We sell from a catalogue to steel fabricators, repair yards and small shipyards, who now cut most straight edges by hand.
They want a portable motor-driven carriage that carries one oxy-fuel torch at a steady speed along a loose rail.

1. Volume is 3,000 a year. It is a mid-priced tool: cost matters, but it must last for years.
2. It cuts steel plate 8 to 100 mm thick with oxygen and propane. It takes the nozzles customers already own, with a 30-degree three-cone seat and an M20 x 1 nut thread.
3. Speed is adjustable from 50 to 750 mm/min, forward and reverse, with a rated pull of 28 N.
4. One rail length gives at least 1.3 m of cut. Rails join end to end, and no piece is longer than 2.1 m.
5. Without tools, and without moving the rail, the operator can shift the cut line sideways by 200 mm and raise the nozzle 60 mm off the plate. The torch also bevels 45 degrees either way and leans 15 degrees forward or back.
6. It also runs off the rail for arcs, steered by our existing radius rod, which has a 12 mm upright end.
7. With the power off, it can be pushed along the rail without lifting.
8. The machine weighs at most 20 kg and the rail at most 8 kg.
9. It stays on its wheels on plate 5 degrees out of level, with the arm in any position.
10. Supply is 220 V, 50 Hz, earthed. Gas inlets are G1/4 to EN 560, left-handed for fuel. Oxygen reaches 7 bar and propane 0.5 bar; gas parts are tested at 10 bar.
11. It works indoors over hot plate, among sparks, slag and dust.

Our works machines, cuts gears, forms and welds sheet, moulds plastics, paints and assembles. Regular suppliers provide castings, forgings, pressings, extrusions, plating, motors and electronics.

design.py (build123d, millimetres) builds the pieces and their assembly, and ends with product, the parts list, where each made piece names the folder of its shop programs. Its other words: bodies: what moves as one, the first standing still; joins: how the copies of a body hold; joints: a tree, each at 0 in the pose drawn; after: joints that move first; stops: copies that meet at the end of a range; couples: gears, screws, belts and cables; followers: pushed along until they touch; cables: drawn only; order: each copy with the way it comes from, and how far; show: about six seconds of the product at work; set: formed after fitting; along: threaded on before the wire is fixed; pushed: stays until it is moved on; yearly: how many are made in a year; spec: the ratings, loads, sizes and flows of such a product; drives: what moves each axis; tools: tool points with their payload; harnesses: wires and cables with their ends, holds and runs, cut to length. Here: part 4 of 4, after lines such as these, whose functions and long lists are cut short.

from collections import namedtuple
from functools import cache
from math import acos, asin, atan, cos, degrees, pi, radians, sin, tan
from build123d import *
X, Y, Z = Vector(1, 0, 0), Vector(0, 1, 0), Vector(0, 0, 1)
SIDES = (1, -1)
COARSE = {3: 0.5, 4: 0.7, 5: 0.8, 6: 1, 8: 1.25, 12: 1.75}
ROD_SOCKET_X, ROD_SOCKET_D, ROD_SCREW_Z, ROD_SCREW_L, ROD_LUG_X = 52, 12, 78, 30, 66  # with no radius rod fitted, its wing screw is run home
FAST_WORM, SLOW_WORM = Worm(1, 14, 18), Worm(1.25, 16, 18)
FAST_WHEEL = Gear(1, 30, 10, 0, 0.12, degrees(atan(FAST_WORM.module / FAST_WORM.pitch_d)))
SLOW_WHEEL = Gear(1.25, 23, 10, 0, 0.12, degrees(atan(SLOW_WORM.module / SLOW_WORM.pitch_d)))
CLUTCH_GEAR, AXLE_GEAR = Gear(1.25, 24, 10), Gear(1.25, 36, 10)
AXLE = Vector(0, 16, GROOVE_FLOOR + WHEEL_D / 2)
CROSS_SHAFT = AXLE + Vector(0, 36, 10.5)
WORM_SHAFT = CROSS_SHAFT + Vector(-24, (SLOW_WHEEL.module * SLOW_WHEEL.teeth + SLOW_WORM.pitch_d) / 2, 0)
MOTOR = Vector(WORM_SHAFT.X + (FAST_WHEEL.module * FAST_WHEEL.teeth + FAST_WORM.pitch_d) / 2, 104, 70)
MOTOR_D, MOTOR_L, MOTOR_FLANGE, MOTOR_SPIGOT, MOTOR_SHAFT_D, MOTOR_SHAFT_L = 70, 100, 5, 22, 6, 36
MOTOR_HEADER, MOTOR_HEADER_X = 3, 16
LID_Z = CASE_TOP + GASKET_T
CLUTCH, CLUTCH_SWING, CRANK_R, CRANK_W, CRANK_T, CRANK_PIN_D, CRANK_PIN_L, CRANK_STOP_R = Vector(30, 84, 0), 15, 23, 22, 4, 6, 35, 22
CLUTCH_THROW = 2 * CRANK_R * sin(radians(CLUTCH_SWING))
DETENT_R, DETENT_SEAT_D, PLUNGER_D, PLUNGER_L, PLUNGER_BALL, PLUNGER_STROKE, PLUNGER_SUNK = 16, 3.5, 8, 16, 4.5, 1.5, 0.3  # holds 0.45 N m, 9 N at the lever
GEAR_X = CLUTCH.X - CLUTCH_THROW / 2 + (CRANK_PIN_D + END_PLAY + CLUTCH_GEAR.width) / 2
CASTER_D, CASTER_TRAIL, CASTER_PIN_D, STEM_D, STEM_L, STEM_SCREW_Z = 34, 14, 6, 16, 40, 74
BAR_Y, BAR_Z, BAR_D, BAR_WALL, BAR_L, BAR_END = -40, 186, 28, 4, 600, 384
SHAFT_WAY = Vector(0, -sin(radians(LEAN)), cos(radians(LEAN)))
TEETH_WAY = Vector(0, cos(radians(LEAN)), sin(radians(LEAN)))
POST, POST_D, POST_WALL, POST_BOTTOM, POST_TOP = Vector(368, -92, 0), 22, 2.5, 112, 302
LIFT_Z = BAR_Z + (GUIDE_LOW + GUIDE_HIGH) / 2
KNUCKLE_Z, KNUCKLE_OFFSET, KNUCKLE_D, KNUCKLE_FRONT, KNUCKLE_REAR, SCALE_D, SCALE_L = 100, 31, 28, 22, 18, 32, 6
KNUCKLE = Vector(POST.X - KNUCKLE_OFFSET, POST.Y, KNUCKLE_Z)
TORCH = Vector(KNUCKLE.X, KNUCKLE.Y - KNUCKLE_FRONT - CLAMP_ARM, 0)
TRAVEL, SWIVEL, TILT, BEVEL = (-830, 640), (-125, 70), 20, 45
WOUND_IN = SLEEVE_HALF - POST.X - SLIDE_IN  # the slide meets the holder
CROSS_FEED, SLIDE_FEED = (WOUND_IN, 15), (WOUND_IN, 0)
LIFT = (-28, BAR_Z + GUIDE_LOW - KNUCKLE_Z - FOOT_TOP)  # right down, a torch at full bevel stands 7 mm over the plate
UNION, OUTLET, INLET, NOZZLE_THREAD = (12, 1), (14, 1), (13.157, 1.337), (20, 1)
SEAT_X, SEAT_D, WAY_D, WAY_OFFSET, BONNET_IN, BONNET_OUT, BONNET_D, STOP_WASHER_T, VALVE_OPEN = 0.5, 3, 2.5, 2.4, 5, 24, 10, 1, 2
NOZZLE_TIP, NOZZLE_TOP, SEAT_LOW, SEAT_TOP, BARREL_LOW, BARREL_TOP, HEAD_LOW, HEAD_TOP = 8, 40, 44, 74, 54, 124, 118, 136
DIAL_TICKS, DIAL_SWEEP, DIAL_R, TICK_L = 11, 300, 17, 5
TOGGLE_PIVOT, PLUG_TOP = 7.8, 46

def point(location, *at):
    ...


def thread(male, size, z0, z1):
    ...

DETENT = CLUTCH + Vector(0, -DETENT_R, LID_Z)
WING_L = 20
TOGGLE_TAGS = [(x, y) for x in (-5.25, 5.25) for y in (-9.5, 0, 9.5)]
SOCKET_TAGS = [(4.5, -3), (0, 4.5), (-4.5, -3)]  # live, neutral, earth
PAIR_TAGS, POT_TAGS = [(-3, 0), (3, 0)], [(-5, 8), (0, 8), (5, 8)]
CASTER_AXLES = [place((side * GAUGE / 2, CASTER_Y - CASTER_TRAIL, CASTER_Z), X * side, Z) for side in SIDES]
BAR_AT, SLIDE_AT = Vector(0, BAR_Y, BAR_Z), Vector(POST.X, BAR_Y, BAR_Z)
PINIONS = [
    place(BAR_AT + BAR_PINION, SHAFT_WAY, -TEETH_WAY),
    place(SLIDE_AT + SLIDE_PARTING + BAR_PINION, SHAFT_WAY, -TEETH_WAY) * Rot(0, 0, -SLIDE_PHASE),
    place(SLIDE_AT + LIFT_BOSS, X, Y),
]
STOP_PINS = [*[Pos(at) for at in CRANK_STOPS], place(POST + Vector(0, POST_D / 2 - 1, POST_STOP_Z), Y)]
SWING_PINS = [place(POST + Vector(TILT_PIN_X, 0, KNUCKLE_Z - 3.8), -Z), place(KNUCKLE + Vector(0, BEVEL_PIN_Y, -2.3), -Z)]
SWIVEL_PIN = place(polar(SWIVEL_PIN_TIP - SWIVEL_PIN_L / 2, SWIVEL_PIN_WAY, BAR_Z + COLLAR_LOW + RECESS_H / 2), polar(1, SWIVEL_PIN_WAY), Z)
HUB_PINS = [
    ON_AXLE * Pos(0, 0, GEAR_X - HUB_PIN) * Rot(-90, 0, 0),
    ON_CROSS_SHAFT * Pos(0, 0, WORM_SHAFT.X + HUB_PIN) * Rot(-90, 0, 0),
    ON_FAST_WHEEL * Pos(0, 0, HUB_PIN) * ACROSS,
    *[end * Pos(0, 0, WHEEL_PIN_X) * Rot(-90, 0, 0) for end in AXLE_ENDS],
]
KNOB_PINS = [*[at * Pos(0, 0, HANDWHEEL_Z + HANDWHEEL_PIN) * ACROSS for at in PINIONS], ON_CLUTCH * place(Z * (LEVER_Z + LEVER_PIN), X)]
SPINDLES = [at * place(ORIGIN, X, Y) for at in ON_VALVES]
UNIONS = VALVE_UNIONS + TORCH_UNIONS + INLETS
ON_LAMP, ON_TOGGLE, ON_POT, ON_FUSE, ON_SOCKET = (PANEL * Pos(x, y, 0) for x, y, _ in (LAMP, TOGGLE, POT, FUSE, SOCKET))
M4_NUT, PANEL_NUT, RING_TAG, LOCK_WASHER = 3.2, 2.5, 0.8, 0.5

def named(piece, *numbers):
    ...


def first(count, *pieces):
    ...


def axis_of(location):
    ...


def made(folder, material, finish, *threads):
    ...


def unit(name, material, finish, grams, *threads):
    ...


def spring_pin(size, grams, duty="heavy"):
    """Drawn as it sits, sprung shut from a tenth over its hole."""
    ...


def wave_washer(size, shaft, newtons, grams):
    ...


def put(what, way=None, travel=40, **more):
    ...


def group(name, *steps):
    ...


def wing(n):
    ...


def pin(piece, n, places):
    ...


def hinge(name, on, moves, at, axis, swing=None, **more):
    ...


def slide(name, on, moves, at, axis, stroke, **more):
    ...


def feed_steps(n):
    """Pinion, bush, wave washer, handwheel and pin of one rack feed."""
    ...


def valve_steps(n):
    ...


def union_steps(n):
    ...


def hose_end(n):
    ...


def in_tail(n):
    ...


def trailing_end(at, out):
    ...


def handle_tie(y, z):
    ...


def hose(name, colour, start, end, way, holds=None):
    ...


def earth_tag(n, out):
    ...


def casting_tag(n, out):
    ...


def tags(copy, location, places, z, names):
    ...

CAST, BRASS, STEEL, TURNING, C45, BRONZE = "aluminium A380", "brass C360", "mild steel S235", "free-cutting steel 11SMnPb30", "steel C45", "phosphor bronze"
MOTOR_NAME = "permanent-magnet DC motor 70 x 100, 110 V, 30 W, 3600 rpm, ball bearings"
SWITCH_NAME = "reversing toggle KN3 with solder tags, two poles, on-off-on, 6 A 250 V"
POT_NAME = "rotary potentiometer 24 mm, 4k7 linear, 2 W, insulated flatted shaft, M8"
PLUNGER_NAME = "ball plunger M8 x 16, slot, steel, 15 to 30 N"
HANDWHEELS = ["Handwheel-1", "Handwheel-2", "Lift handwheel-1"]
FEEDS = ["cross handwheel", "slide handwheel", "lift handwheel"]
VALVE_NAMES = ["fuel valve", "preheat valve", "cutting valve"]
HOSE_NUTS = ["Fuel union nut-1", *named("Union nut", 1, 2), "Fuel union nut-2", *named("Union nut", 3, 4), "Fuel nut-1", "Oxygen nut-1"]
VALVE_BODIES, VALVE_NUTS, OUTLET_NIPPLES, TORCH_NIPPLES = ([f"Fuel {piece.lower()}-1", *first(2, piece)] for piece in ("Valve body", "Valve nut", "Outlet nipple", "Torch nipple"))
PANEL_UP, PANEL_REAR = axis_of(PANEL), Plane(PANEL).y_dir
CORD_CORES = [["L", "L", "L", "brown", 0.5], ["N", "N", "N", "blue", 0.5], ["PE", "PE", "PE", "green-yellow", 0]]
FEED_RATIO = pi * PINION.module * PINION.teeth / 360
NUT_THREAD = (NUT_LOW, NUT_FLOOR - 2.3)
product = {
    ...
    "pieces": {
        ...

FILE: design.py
        "Union nut": made("union_nut", BRASS, "brass", thread(False, UNION, *NUT_THREAD)),
        "Hose tail": made("hose_tail", BRASS, "brass"),
        "Ferrule": {**made("ferrule", "brass C260", "brass"), "set": True},
        "Speed board": made("speed_board", "FR4", "green"),  # both faces are varnished, with the connectors masked
        "Motor": unit(MOTOR_NAME, "steel", "black paint", 1550),
        "Motor shaft": unit(MOTOR_NAME, "steel", "steel", 28),
        "Axle bearing inner": {"bought": "BEARING 6001"},  # the sealed kind, 2RS, which keeps the grease in
        "Axle bearing outer": {"bought": "BEARING 6001"},
        "Worm bearing inner": {"bought": "BEARING 608"},
        "Worm bearing outer": {"bought": "BEARING 608"},
        "Feather key": unit("parallel key DIN6885 A 3 x 3 x 32, oversize width, steel C45", C45, "steel", 2.2),
        "Shaft clip": {"bought": "DIN6799 8"},
        "Axle clip": {"bought": "DIN6799 12"},
        "Caster clip": {"bought": "DIN6799 5"},
        "Crank pin": {"bought": "ISO2338 6x35"},
        "Lid dowel": unit("hardened dowel pin 4 m6 x 12, steel, ISO 8734", "hardened steel", "steel", 1.18),
        "Lever wave washer": wave_washer("10 x 16 x 0.2", 10, 30, 0.187),
        "Wave washer": wave_washer("8 x 14 x 0.15", 8, 25, 0.119),
        "Worm pin": spring_pin("2 x 10", 0.15),
        "Hub pin": spring_pin("3 x 20", 0.66),
        "Knob pin": spring_pin("3 x 16", 0.53),
        "Foot pin": spring_pin("3 x 26", 0.86),
        "Stop pin": spring_pin("3 x 10", 0.33),
        "Swing pin": spring_pin("5 x 22", 1.14, "light"),
        "Swivel pin": spring_pin("6 x 36", 4.9),
        "Detent plunger": unit(PLUNGER_NAME, "mild steel", "blackened steel", 4.79, thread(True, (PLUNGER_D, COARSE[PLUNGER_D]), -PLUNGER_L, 0)),
        "Detent ball": unit(PLUNGER_NAME, "hardened steel", "hardened steel", 0.372),
        "Wing screw": unit("wing screw M5 x 20, DIN 316, zinc steel", "steel", "zinc steel", 8.7, thread(True, (5, 0.8), -WING_L, 0)),
        "Rod screw": unit("wing screw M5 x 30, DIN 316, zinc steel", "steel", "zinc steel", 9.9, thread(True, (5, 0.8), -ROD_SCREW_L, 0)),
        "Clamp lever": unit("ball-ended clamping lever with stud M8 x 25, DIN 99 form", "steel", "chrome", 62, thread(True, (8, 1.25), -25, 0)),
        "Direction switch": unit(SWITCH_NAME, "thermoset plastic", "nickel plated", 24, thread(True, (12, 1), 0.5, 11)),
        "Switch lever": unit(SWITCH_NAME, "brass", "chrome", 5.5),
        "Potentiometer": unit(POT_NAME, "steel", "zinc steel", 20, thread(True, (8, 0.75), 0.5, 8)),
        "Potentiometer shaft": unit(POT_NAME, "PA6", "black plastic", 1),
        "Potentiometer nut": unit("panel nut M8 x 0.75", "brass", "nickel plated", 1, thread(False, (8, 0.75), 0, 2)),
        "Speed knob": unit("fluted control knob 28 x 19, push-on, 6 mm flatted shaft", "ABS", "black plastic", 6),
        "Pilot lamp": unit("domed neon pilot light XD12 with resistor, 220 V AC", "PC", "#d0161e plastic", 5, thread(True, (12, 1), -10, 1)),
        "Fuse holder": unit("panel fuse holder 12 mm with 5 x 20 fuse T 2 A 250 V", "bakelite", "black plastic", 7, thread(True, (12, 1), -9, 1)),
        "Panel nut": unit("panel nut M12 x 1", "brass", "nickel plated", 1.7, thread(False, (12, 1), 0, PANEL_NUT)),
        "Mains socket": unit("round panel inlet 20 mm, 3 pins, 250 V, 10 A", "PA6", "black plastic", 14, thread(True, (20, 1), -9, 1), thread(True, (18, 1), 4, 12)),
        "Socket nut": unit("panel nut M20 x 1", "brass", "nickel plated", 3.5, thread(False, (20, 1), 0, 3)),
        "Mains plug": unit("round cable plug 20 mm with screwed ring, 3 contacts, 250 V, 10 A", "PA6", "black plastic", 22, thread(False, (18, 1), 5.5, 12)),
        "Dust cap": unit("dust cap on a strap for a 20 mm round inlet", "rubber", "black rubber", 3),
        "Earth stud": {"bought": "ISO7045 M4x12"},
        "Earth screw": {"bought": "ISO7045 M4x8"},
        "Earth nut": {"bought": "ISO4032 M4"},
        "Earth lock washer": unit("toothed lock washer DIN 6797 A 4.3", "spring steel", "zinc steel", 0.14),
        "Knob nut": {"bought": "ISO10511 M3"},
        "Shield bolt": {"bought": "ISO4017 M6x30"},
        "Shield washer": {"bought": "ISO7089 M6"},
        "Deck plug": {"bought": "ISO4026 M6x6"},
        "Key screw": {"bought": "ISO7045 M4x12"},
        "Key washer": {"bought": "ISO7089 M4"},
        "Rack screw": {"bought": "ISO7045 M3x8"},
        "Panel screw": {"bought": "ISO7045 M4x8"},
        "Plate screw": {"bought": "ISO7045 M3x6"},
        "Board screw": {"bought": "ISO7045 M3x8"},
        "Cover screw": {"bought": "ISO10642 M4x16"},
        "Ballast screw": {"bought": "ISO4762 M5x16"},
        "Mast screw": {"bought": "ISO7045 M5x16"},
        "Hanger screw": {"bought": "ISO4762 M5x16"},
        "Lid screw": {"bought": "ISO4762 M4x12"},
        "Motor screw": {"bought": "ISO4762 M4x12"},  # these, the hanger, ballast and rack screws, the deck plug and the plunger go in with thread lock
    },
    "bodies": {
        "rail": ["Rail-1"],
        "carriage": [
            *first(1, "Shell", "Bottom cover", "Panel", "Rating plate", "Gear case", "Gasket", "Case lid", "Motor", "Lever wave washer", "Mast", "Distributor", "Speed board"),
            *first(1, "Fuel nipple", "Oxygen nipple", "Fuel nut", "Oxygen nut", "Direction switch", "Potentiometer", "Potentiometer nut", "Pilot lamp", "Fuse holder"),
            *first(1, "Mains socket", "Socket nut", "Dust cap", "Mains plug", "Detent plunger", "Swivel pin", "Deck plug", "Rod screw"),
            *first(2, "Ballast bar", "Heat shield", "Shield bolt", "Shield washer", "Case bush", "Axle bearing outer", "Worm bearing outer", "Lid dowel", "Earth stud", "Earth screw", "Stop pin"),
            *first(2, "Caster fork", "Caster stem", "Caster pin", "Caster clip"),
            *first(3, "Wing screw", "Valve tail", "Valve bonnet", "Stop washer", "Valve packing", "Gland nut", "Hose tail", "Ferrule", "Panel nut", "Mast screw"),
            *first(4, "Ballast screw", "Shield spacer", "Earth nut", "Earth lock washer", "Panel screw", "Plate screw", "Board screw", "Hanger screw", "Lid screw", "Motor screw"),
            *first(6, "Cover screw"), *named("Hose tail", 7, 8), *named("Ferrule", 7, 8), *OUTLET_NIPPLES, *VALVE_NUTS, *VALVE_BODIES, *HOSE_NUTS[:3],
        ],
        "axle": [*first(1, "Axle", "Axle gear", "Axle clip"), *first(2, "Drive wheel", "Axle bearing inner"), *named("Hub pin", 1, 4, 5)],
        "cross shaft": [*first(1, "Cross shaft", "Second worm wheel", "Feather key"), *first(2, "Shaft clip"), "Hub pin-2"],
        "clutch gear": ["Clutch gear-1"],
        "worm shaft": [*first(1, "Worm shaft", "First worm wheel"), *first(2, "Worm bearing inner"), "Hub pin-3"],
        "rotor": first(1, "Motor shaft", "Motor worm", "Worm pin"),
        "clutch lever": [*first(1, "Clutch shaft", "Clutch crank", "Crank pin", "Clutch lever"), "Knob pin-4"],
        "detent ball": ["Detent ball-1"],
        "near caster": ["Caster wheel-1"],
        "far caster": ["Caster wheel-2"],
        "switch lever": ["Switch lever-1"],
        "speed knob": first(1, "Potentiometer shaft", "Speed knob"),
        "holder": [*first(1, "Bar holder", "Clamp lever", "Bar key", "Pinion bush", "Wave washer"), *first(2, "Key screw", "Key washer"), *named("Wing screw", 4, 5)],
        "bar": ["Cross bar-1"],
        "slide": ["Torch slide-1", "Bar key-2", *named("Key screw", 3, 4), *named("Key washer", 3, 4), *named("Pinion bush", 2, 3), *named("Wave washer", 2, 3), *named("Wing screw", 6, 7, 8)],
        "post": [*first(1, "Lift post", "Lift rack", "Post foot", "Foot pin"), *first(2, "Rack screw"), "Stop pin-3", "Wing screw-9"],
        "knuckle": ["Bevel knuckle-1", "Swing pin-1", "Wing screw-10"],
        "torch": [
            *first(1, "Torch clamp", "Torch barrel", "Torch head", "Torch seat", "Mixer", "Nozzle", "Nozzle nut"), *first(3, "Gas tube"), *TORCH_NIPPLES,
            *HOSE_NUTS[3:6], *named("Hose tail", 4, 5, 6), *named("Ferrule", 4, 5, 6), "Swing pin-2", "Wing screw-11",
        ],
        **{name: [f"Pinion-{n}", HANDWHEELS[n - 1], f"Knob pin-{n}"] for n, name in enumerate(FEEDS, 1)},
        **{name: [f"Valve spindle-{n}", f"Valve knob-{n}", f"Knob nut-{n}"] for n, name in enumerate(VALVE_NAMES, 1)},
    },
    "joins": [
        *[[copy, "Gear case-1", "press"] for copy in first(2, "Case bush", "Axle bearing outer", "Lid dowel")],
        ["Swivel pin-1", "Mast-1", "press"],
        *[[copy, "Axle-1", "press"] for copy in first(2, "Axle bearing inner")],
        *[[copy, "Worm shaft-1", "press"] for copy in first(2, "Worm bearing inner")],
        *[[f"Hub pin-{n}", hub, "press"] for n, hub in enumerate(["Axle gear-1", "Second worm wheel-1", "First worm wheel-1", "Drive wheel-1", "Drive wheel-2"], 1)],
        *[[f"Knob pin-{n}", hub, "press"] for n, hub in enumerate([*HANDWHEELS, "Clutch lever-1"], 1)],
        *[[f"Stop pin-{n}", seat, "press"] for n, seat in enumerate(first(1, "Case lid", "Case lid", "Lift post"), 1)],
        *[[f"Swing pin-{n}", seat, "press"] for n, seat in enumerate(first(1, "Bevel knuckle", "Torch clamp"), 1)],
        *[[f"Pinion bush-{n}", seat, "press"] for n, seat in enumerate(first(1, "Bar holder", "Torch slide", "Torch slide"), 1)],
        ["Worm pin-1", "Motor worm-1", "press"],
        ["Foot pin-1", "Post foot-1", "press"],
        ["Feather key-1", "Cross shaft-1", "press"],
        ["Speed knob-1", "Potentiometer shaft-1", "press"],
        *[[copy, "Clutch crank-1", "weld"] for copy in first(1, "Clutch shaft", "Crank pin")],  # both from below
        *[[f"Caster stem-{n}", f"Caster fork-{n}", "weld"] for n in (1, 2)],
        ["Torch barrel-1", "Torch clamp-1", "clamp"],  # eased, the torch turns and slides in its ring, as the distributor turns in the mast
        # Every "solder" is a silver braze, made with a flame before spindles and packings go in
        # Each brazed group is then pickled, degreased for oxygen and tested under water at 10 bar; the torch way by way, before its barrel goes on.
        *[[copy, "Torch seat-1", "solder"] for copy in ["Torch barrel-1", *first(3, "Gas tube")]],
        *[[copy, "Torch head-1", "solder"] for copy in ["Torch barrel-1", *first(3, "Gas tube"), *TORCH_NIPPLES]],
        *[[copy, "Distributor-1", "solder"] for copy in [*first(1, "Fuel nipple", "Oxygen nipple"), *OUTLET_NIPPLES]],
        *[[f"{piece}-{n}", body, "solder"] for piece in ("Valve bonnet", "Valve tail") for n, body in enumerate(VALVE_BODIES, 1)],
        *[[f"Ferrule-{n}", f"Hose tail-{n}", "crimp"] for n in range(1, 9)],  # the wall closes on the hose, and the neck into the tail's groove
    ],
    "joints": [
        slide("travel", "rail", "carriage", AXLE, Y, TRAVEL, lifts_off=True),
        hinge("axle", "carriage", "axle", AXLE, -X),
        hinge("cross shaft", "carriage", "cross shaft", CROSS_SHAFT, X),
        hinge("worm shaft", "carriage", "worm shaft", WORM_SHAFT, Z),

        hinge("rotor", "carriage", "rotor", MOTOR, Y),
        hinge("clutch", "carriage", "clutch lever", CLUTCH + Z * LID_Z, Z, (0, 2 * CLUTCH_SWING), holds_by=["Detent ball-1", "Clutch crank-1"]),
        slide("detent", "carriage", "detent ball", DETENT, Z, (0, 0.9)),
        slide("gear shift", "cross shaft", "clutch gear", CROSS_SHAFT + X * GEAR_X, X, (0, CLUTCH_THROW)),
        # Lifted off the rail and eased, the forks turn all round; on it they stay locked straight
        hinge("near caster", "carriage", "near caster", CASTER_AXLES[0].position, -X),
        hinge("far caster", "carriage", "far caster", CASTER_AXLES[1].position, -X),
        hinge("direction", "carriage", "switch lever", point(ON_TOGGLE, 0, 0, TOGGLE_PIVOT), X, (-13, 13), holds_by=["Direction switch-1", "Switch lever-1"]),
        hinge("speed", "carriage", "speed knob", ON_POT.position, PANEL_UP, (-DIAL_SWEEP / 2, DIAL_SWEEP / 2), holds_by=["Potentiometer-1", "Potentiometer shaft-1"]),
        # At full reach the machine stands on a slope of 23 degrees with the bar square to the rail, and of 10 at the worst swivel, without counting the ballast.
        # The stops keep the arm off the fuel union one way, and off the supply hoses the other.
        hinge("swivel", "carriage", "holder", Z * BAR_Z, Z, SWIVEL, holds_by=["Bar holder-1", "Mast-1"]),
        # Bar, post, keys and racks run in molybdenum disulphide paste: at full reach a handwheel then takes 0.3 N m
        slide("cross feed", "holder", "bar", BAR_AT, X, CROSS_FEED, holds_by=["Bar holder-1", "Cross bar-1"], after={"lift": 35}),  # only the last 30 mm need the lift, to clear the ledge
        slide("slide feed", "bar", "slide", SLIDE_AT, X, SLIDE_FEED, holds_by=["Torch slide-1", "Cross bar-1"], after={"lift": 35}),  # the two feeds share one inward stroke
        slide("lift", "slide", "post", POST + Z * LIFT_Z, Z, LIFT, holds_by=["Torch slide-1", "Lift post-1"], after={"bevel": BEVEL}),  # it moves at any bevel; an upright nozzle meets the plate at -8
        hinge("lead tilt", "post", "knuckle", KNUCKLE + X * KNUCKLE_OFFSET, X, (-TILT, TILT), holds_by=["Wing screw-9", "Bevel knuckle-1"], after={"lift": 20}),
        hinge("bevel", "knuckle", "torch", KNUCKLE, Y, (-BEVEL, BEVEL), holds_by=["Bevel knuckle-1", "Torch clamp-1"]),
        *[hinge(name, on, name, at.position, axis_of(at)) for name, on, at in zip(FEEDS, ("holder", "slide", "slide"), PINIONS)],
        *[
            {**hinge(name, "carriage", name, point(at, 0, 0, 15), axis_of(at), (-360 * VALVE_OPEN, 360), holds_by=[f"Valve packing-{n}", f"Valve spindle-{n}"]), "type": "screw", "pitch": 1}
            for n, (name, at) in enumerate(zip(VALVE_NAMES, SPINDLES), 1)
        ],
    ],
    "stops": [
        *[{"joint": "clutch", "at": at, "between": ["Clutch crank-1", stop]} for at, stop in ((0, "Stop pin-2"), (2 * CLUTCH_SWING, "Stop pin-1"))],
        *[{"joint": "swivel", "at": at, "between": ["Bar holder-1", "Swivel pin-1"]} for at in SWIVEL],
        *[{"joint": feed, "at": WOUND_IN, "between": ["Torch slide-1", "Bar holder-1"]} for feed in ("cross feed", "slide feed")],
        {"joint": "cross feed", "at": CROSS_FEED[1], "between": ["Cross bar-1", "Bar key-1"]},
        {"joint": "slide feed", "at": SLIDE_FEED[1], "between": ["Bar key-2", "Cross bar-1"]},
        *[{"joint": "lift", "at": at, "between": [stop, "Torch slide-1"]} for at, stop in zip(LIFT, ("Stop pin-3", "Post foot-1"))],
        *[{"joint": "lead tilt", "at": side * TILT, "between": ["Swing pin-1", "Post foot-1"]} for side in SIDES],
        *[{"joint": "bevel", "at": side * BEVEL, "between": ["Swing pin-2", "Bevel knuckle-1"]} for side in SIDES],
        *[{"joint": name, "at": -360 * VALVE_OPEN, "between": [f"Valve spindle-{n}", VALVE_BODIES[n - 1]]} for n, name in enumerate(VALVE_NAMES, 1)],
        *[{"joint": name, "at": 360, "between": [f"Valve spindle-{n}", f"Stop washer-{n}"]} for n, name in enumerate(VALVE_NAMES, 1)],
    ],
    "couples": [
        {"follows": "axle", "drive": "travel", "between": ["Drive wheel-1", "Rail-1"], "friction": True},  # both wheels drive
        {"follows": "near caster", "drive": "travel", "ratio": -360 / (pi * CASTER_D), "between": ["Caster wheel-1", "Rail-1"], "friction": True},
        {"follows": "far caster", "drive": "travel", "ratio": -360 / (pi * CASTER_D), "between": ["Caster wheel-2", "Rail-1"], "friction": True},
        {"follows": "cross shaft", "drive": "axle", "ratio": AXLE_GEAR.teeth / CLUTCH_GEAR.teeth, "between": ["Clutch gear-1", "Axle gear-1"]},  # only while the clutch is in
        {"follows": "worm shaft", "drive": "cross shaft", "ratio": -SLOW_WHEEL.teeth, "between": ["Worm shaft-1", "Second worm wheel-1"]},
        {"follows": "rotor", "drive": "worm shaft", "ratio": -FAST_WHEEL.teeth, "between": ["Motor worm-1", "First worm wheel-1"]},
        {"follows": "cross handwheel", "drive": "cross feed", "ratio": 1 / FEED_RATIO, "between": ["Pinion-1", "Cross bar-1"]},
        {"follows": "slide handwheel", "drive": "slide feed", "ratio": -1 / FEED_RATIO, "between": ["Pinion-2", "Cross bar-1"]},
        {"follows": "lift handwheel", "drive": "lift", "ratio": 1 / FEED_RATIO, "between": ["Pinion-3", "Lift rack-1"]},
    ],
    "followers": [{"joint": "gear shift", "between": ["Clutch gear-1", "Crank pin-1"], "pushed": True}, {"joint": "detent", "between": ["Detent ball-1", "Clutch crank-1"], "toward": -1}],
    "drives": [{"joint": "travel", "by": ["Motor-1", "Motor shaft-1"], "rated": 28, "peak": 35, "speed": 12.5}],
    "tools": [{"on": "Nozzle-1", "at": TORCH + Z * NOZZLE_TIP, "payload_kg": 0}],  # it carries nothing but its own torch
    # Supply: 220 V AC, fused 2 A, by the mains cord, inlet and fuse holder to J1 of the speed board and the pilot lamp.
    # Earth: from the inlet to the panel's stud, and on to the shell, the bottom cover and the motor.
    # Armature rail: 10 to 110 V DC for 50 to 765 mm/min, 0.4 A, from the board's bridge and thyristor (J2) through the direction switch, whose middle position cuts both poles, to the motor.
    # Trigger rail: 12 V, 12 mA, from a zener on the board; J3 reaches the speed potentiometer, whose setting the board holds the armature's voltage to.
    # The machine has no brake, encoder, sensor or stop button.
    "harnesses": [
        hose("Fuel hose", "red", hose_end(1), hose_end(4), [735, (20, -10, 435), (155, -22, 505), (310, -70, 460), (368, -128, 335)]),
        hose("Preheat hose", "blue", hose_end(2), hose_end(5), [720, (47, 18, 430), (175, 2, 503), (326, -46, 460), (383, -110, 335)]),
        hose("Cutting hose", "blue", hose_end(3), hose_end(6), [695, (42, -6, 420), (165, -10, 488), (302, -56, 447), (355, -112, 330)]),
        hose(
            "Fuel supply", "red", hose_end(7), trailing_end((-770, 0, 230), (0.85, 0.3, -0.45)),
            [370, (-5, 160, 235), (35, 225, 200), (40, 300, 150), "tie", 870, (-190, 275, 115), (-380, 170, 90), (-610, 55, 140)], handle_tie(-13, 13),
        ),
        hose(
            "Oxygen supply", "blue", hose_end(8), trailing_end((-775, 15, 230), (0.85, 0.3, -0.45)),
            [390, (20, 155, 240), (52, 225, 205), (52, 312, 160), "tie", 875, (-195, 292, 120), (-386, 186, 92), (-616, 70, 140)], handle_tie(1, 18.3),
        ),
        {
            "name": "Mains cord",
            "ends": {"plug": {"on": "Mains plug-1", "by": "mould", "at": point(ON_SOCKET, 0, 0, PLUG_TOP), "out": PANEL_UP}, "wall": trailing_end((-585, -385, 130), (0.4, 0.9, -0.1))},
            "holds": handle_tie(12, 9),
            "runs": [["plug", 330, (-40, 240, 222), (5, 300, 215), (30, 345, 160), "tie", 1050, (-150, 320, 140), (-330, 190, 120), (-450, -110, 90), "wall"]],
            "cables": [{"kind": "3x0.75 rubber cord", "d": 7, "colour": "black", "from": "plug", "to": "wall", "cores": CORD_CORES}],
        },
        {
            "name": "Panel loom",
            "after": "Earth nut-1",
            "ends": {
                "inlet": tags("Mains socket-1", ON_SOCKET, SOCKET_TAGS, -9, ["L", "N", "PE"]),
                "fuse": tags("Fuse holder-1", ON_FUSE, PAIR_TAGS, -18, "12"),
                "lamp": tags("Pilot lamp-1", ON_LAMP, PAIR_TAGS, -20, "12"),
                "earth": earth_tag(2, -PANEL_REAR),
                "shell": casting_tag(1, X),
                "cover": casting_tag(2, Y),
                "board": {"board": "Speed board-1", "ref": "J1", "keyed": "white housing"},
            },
            "holds": {"fork": {"at": (-42, 222, 85), "along": Y}},
            "runs": [
                ["board", 105, (-52, 250, 82), (-25, 250, 98), "fork"], ["fork", 34, "inlet"], ["fork", 56, "fuse"], ["fork", 80, "earth"], ["fork", 145, (0, 228, 88), (46, 205, 80), "lamp"],
                ["fork", 80, (-48, 195, 68), "shell"], ["fork", 140, (-46, 190, 72), (-55, 198, 54), (-55, 180, 36), "cover"],
            ],
            "wires": [
                ["L", "inlet.L", "fuse.1", "0.75 mm2 brown", 0.5], ["FUSED", "fuse.2", "board.1", "0.5 mm2 brown", 0.5], ["N", "inlet.N", "board.2", "0.5 mm2 blue", 0.5],
                ["FUSED", "fuse.2", "lamp.1", "0.5 mm2 brown", 0.01], ["N", "inlet.N", "lamp.2", "0.5 mm2 blue", 0.01], ["PE", "inlet.PE", "earth.1", "0.75 mm2 green-yellow"],
                ["PE", "earth.1", "shell.1", "0.75 mm2 green-yellow"], ["PE", "shell.1", "cover.1", "0.75 mm2 green-yellow"],
            ],
        },
        {
            "name": "Motor loom",
            "after": "Earth nut-1",
            "ends": {
                "switch": tags("Direction switch-1", ON_TOGGLE, TOGGLE_TAGS, -20, "123456"),
                "motor": {"on": "Motor-1", "by": "JST VH 3", "at": MOTOR + Vector(MOTOR_HEADER_X, MOTOR_L + MOTOR_HEADER), "out": Y, "row": X, "after": "@panel"},
                "earth": earth_tag(1, -PANEL_REAR),
                "board": {"board": "Speed board-1", "ref": "J2", "keyed": "red housing"},
            },
            "holds": {"fork": {"at": (46, 234, 80), "along": Z}},
            "runs": [["board", 100, (62, 252, 80), (78, 245, 82), "fork"], ["motor", 50, "fork"], ["fork", 32, "switch"], ["fork", 90, "earth"]],
            "wires": [
                ["ARM", "board.1", "switch.1", "0.5 mm2 red", 0.4], ["ARM", "board.1", "switch.6", "0.5 mm2 red", 0.4],
                ["MINUS", "board.2", "switch.4", "0.5 mm2 black", 0.4], ["MINUS", "board.2", "switch.3", "0.5 mm2 black", 0.4],
                ["A1", "switch.2", "motor.1", "0.5 mm2 white", 0.4], ["A2", "switch.5", "motor.2", "0.5 mm2 grey", 0.4], ["PE", "earth.1", "motor.3", "0.75 mm2 green-yellow"],
            ],
        },
        {
            "name": "Speed lead",
            "after": "Earth nut-1",
            "ends": {"pot": tags("Potentiometer-1", ON_POT, POT_TAGS, -11, "321"), "board": {"board": "Speed board-1", "ref": "J3"}},
            "runs": [{"via": ["pot", 140, (0, 228, 100), (-10, 250, 84), "board"], "cover": "twisted"}],
            "wires": [["FAST", "board.1", "pot.3", "AWG22 orange", 0.01], ["SPEED", "board.2", "pot.2", "AWG22 violet", 0.01], ["SLOW", "board.3", "pot.1", "AWG22 grey", 0.01]],  # tag 3 is the clockwise end
        },
    ],
    "order": [
        # Both bearings are pressed on by their inner rings, before the shaft goes into the case
        group("upright shaft", put("Worm shaft-1"), put("First worm wheel-1", Z), pin("Hub pin", 3, HUB_PINS), *[put([f"Worm bearing outer-{n}", f"Worm bearing inner-{n}"], way) for n, way in ((1, -Z), (2, Z))]),
        group("keyed shaft", put("Cross shaft-1"), put("Feather key-1", Y)),
        group("crank", put("Clutch crank-1"), put("Clutch shaft-1", Z), put("Crank pin-1", -Z)),
        group("lid", put("Case lid-1"), put(first(2, "Stop pin"), -Z), put("@crank", -Z, 70), put(first(1, "Detent plunger", "Detent ball"), Z)),
        group("motor", put(first(1, "Motor", "Motor shaft")), put("Motor worm-1", -Y), put("Worm pin-1", Z, 50)),
        group(
            "drive",
            put("Gear case-1"),
            put(first(2, "Lid dowel"), Z),
            put("@upright shaft", Z, 80),
            put("Axle gear-1", Z, 90),
            put(["Axle bearing outer-2", "Axle bearing inner-2"], -X),
            put("Axle-1", X, 200),
            put(first(1, "Axle bearing outer", "Axle bearing inner"), X, 60),
            put("Axle clip-1", Z, 70),
            put("Hub pin-1", axis_of(HUB_PINS[0]), 70),
            put("Case bush-2", -X),
            put("Second worm wheel-1", path=[(0, -14, 0), (0, 0, 70)]),
            put("Clutch gear-1", path=[(0, 7, 2), (0, 0, 70)]),
            put("@keyed shaft", X, 140),
            put("Case bush-1", X),
            put(first(2, "Shaft clip"), Z, 60),
            put("Hub pin-2", Z, 60),
            put("Gasket-1", Z),
            put("@lid", Z, 50),
            put(first(4, "Lid screw"), Z),
            put("@motor", Y, 45, lead=pi * FAST_WORM.module, at=MOTOR),
            put(first(4, "Motor screw"), Y, 110),
            put("Drive wheel-1", X, 50),
            put("Drive wheel-2", -X, 50),
            pin("Hub pin", 4, HUB_PINS),
            pin("Hub pin", 5, HUB_PINS),
        ),
        *[
            group(f"caster {n}", put(f"Caster fork-{n}"), put(f"Caster stem-{n}", Z), put(f"Caster wheel-{n}", -Z), put(f"Caster pin-{n}", X * -side), put(f"Caster clip-{n}", -Z))
            for n, side in enumerate(SIDES, 1)
        ],
        group(
            "panel",
            put("Panel-1"),
            put(first(1, "Direction switch", "Switch lever"), -PANEL_UP),
            put(first(1, "Potentiometer", "Potentiometer shaft"), -PANEL_UP),
            put([*first(1, "Panel nut", "Potentiometer nut", "Pilot lamp", "Fuse holder", "Mains socket"), *first(2, "Earth stud")], PANEL_UP),
            put([*named("Panel nut", 2, 3), "Socket nut-1", *first(2, "Earth nut")], -PANEL_UP),
            put(first(2, "Earth lock washer"), -PANEL_UP),
            put(named("Earth nut", 3, 4), -PANEL_UP),
            put(first(1, "Speed knob", "Dust cap"), PANEL_UP),
        ),
        group("cover", put("Bottom cover-1"), put(first(2, "Ballast bar"), -Z), put(first(4, "Ballast screw"), Z), put("Speed board-1", Z), put(first(4, "Board screw"), Z), put("Earth lock washer-4", Z), put("Earth screw-2", Z)),
        group("mast", put("Mast-1"), put("Swivel pin-1", axis_of(SWIVEL_PIN))),
        group("post", put("Lift post-1"), put("Lift rack-1", -Y), put(first(2, "Rack screw"), Y), put("Post foot-1", -Z), put("Foot pin-1", Y)),
        group(
            "torch",
            put("Torch head-1"),
            put(TORCH_NIPPLES, Z),
            put(first(3, "Gas tube"), -Z),
            put("Torch seat-1", -Z),
            put("Torch barrel-1", -Z, 90),
            put("Mixer-1", -Z),
            put("Nozzle-1", -Z),
            put("Nozzle nut-1", -Z, 50),
        ),
        *[feed_steps(n) for n in (1, 2, 3)],
        *[valve_steps(n) for n in (1, 2, 3)],
        *[union_steps(n) for n in range(1, 9)],
        group("distributor", put("Distributor-1"), put(first(1, "Fuel nipple", "Oxygen nipple"), Y), put(OUTLET_NIPPLES, Z), *[put(f"@valve {n}", Z) for n in (1, 2, 3)]),
        group(
            "carriage",
            put("Shell-1"),
            put("@drive", -Z, 130),
            put(first(4, "Hanger screw"), Z),
            put("Lever wave washer-1", Z),
            put("Clutch lever-1", Z),
            pin("Knob pin", 4, KNOB_PINS),
            put("@panel", PANEL_UP, 50),
            put(first(4, "Panel screw"), PANEL_UP),
            put("Earth lock washer-3", -Z),
            put("Earth screw-1", -Z),
            put("@cover", -Z, 60),
            put(first(6, "Cover screw"), -Z),
            put("@caster 1", -Z, 60),
            put("@caster 2", -Z, 60),
            wing(1),
            wing(2),
        ),
        put("Rail-1"),
        put("@carriage", Z),
        put("Rating plate-1", Z),
        put(first(4, "Plate screw"), Z),
        put(first(2, "Shield spacer"), X),
        put("Heat shield-1", X),
        put(named("Shield spacer", 3, 4), X),
        put("Heat shield-2", X),
        put(first(2, "Shield washer"), X),
        put([*first(2, "Shield bolt"), "Rod screw-1"], X),
        put("Deck plug-1", Z),
        put("@mast", Z),
        put(first(3, "Mast screw"), Z),
        put("Bar holder-1", Z, 90),
        put("Clamp lever-1", X),
        put("Cross bar-1", X, 270),
        put("Torch slide-1", X, 100),
        put(first(2, "Bar key"), -TEETH_WAY, 25),
        put(first(4, "Key washer"), SHAFT_WAY),
        put(first(4, "Key screw"), SHAFT_WAY),
        *[wing(n) for n in (4, 5, 6)],
        put("@post", -Z, 115),
        pin("Stop pin", 3, STOP_PINS),
        wing(7),
        wing(8),
        *[put(f"@feed {n}", axis_of(PINIONS[n - 1])) for n in (1, 2, 3)],
        put("Bevel knuckle-1", -X),
        pin("Swing pin", 1, SWING_PINS),
        wing(9),
        put("Torch clamp-1", -Y, 50),
        pin("Swing pin", 2, SWING_PINS),
        wing(10),
        put("@torch", Z, 115),
        wing(11),
        put("@distributor", Z),
        wing(3),
        *[put(f"@hose end {n}", axis_of(UNIONS[n - 1]), 20) for n in range(1, 9)],
        put("Mains plug-1", PANEL_UP),
    ],
    "show": [
        {"move": {"lift": 40, "cross feed": -120, "swivel": 12, "clutch": 30, "cutting valve": -720}, "seconds": 1},
        {"move": {"swivel": 0, "slide feed": -20, "bevel": 30, "lead tilt": -8, "clutch": 0}, "seconds": 1},
        {"move": {"lift": -12, "lead tilt": 0, "cutting valve": 300, "speed": -100, "direction": 13}, "seconds": 0.8},
        {"move": {"travel": -760}, "seconds": 3.2, "steady": True},
        {"move": {"direction": 0, "cutting valve": -720, "lift": 40, "bevel": 0}, "seconds": 0.8},
    ],
    "spec": {
        "grams": 23700,
        "volts": 220,
        "watts": 50,
        "hot": {"Nozzle-1": 250},
        "mates": [["Fuel nipple-1", "G1/4"], ["Oxygen nipple-1", "G1/4"]],
        "loads": [{"in": "Distributor-1", "bar": 10}],
        "flows": [
            *[
                {"of": gas, "bar": bar, "in": in_tail(inlet), "out": in_tail(n), "open": {valve: 0}, "shut": {valve: -360 * VALVE_OPEN}, "bore": 1.5}
                for n, (valve, gas, bar, inlet) in enumerate(zip(VALVE_NAMES, ("propane", "oxygen", "oxygen"), (0.5, 7, 7), (7, 8, 8)), 1)
            ],
            {"of": "oxygen", "bar": 7, "in": in_tail(6), "out": TORCH + Z * (NOZZLE_TIP + 2), "bore": 1},
        ],
    },
}
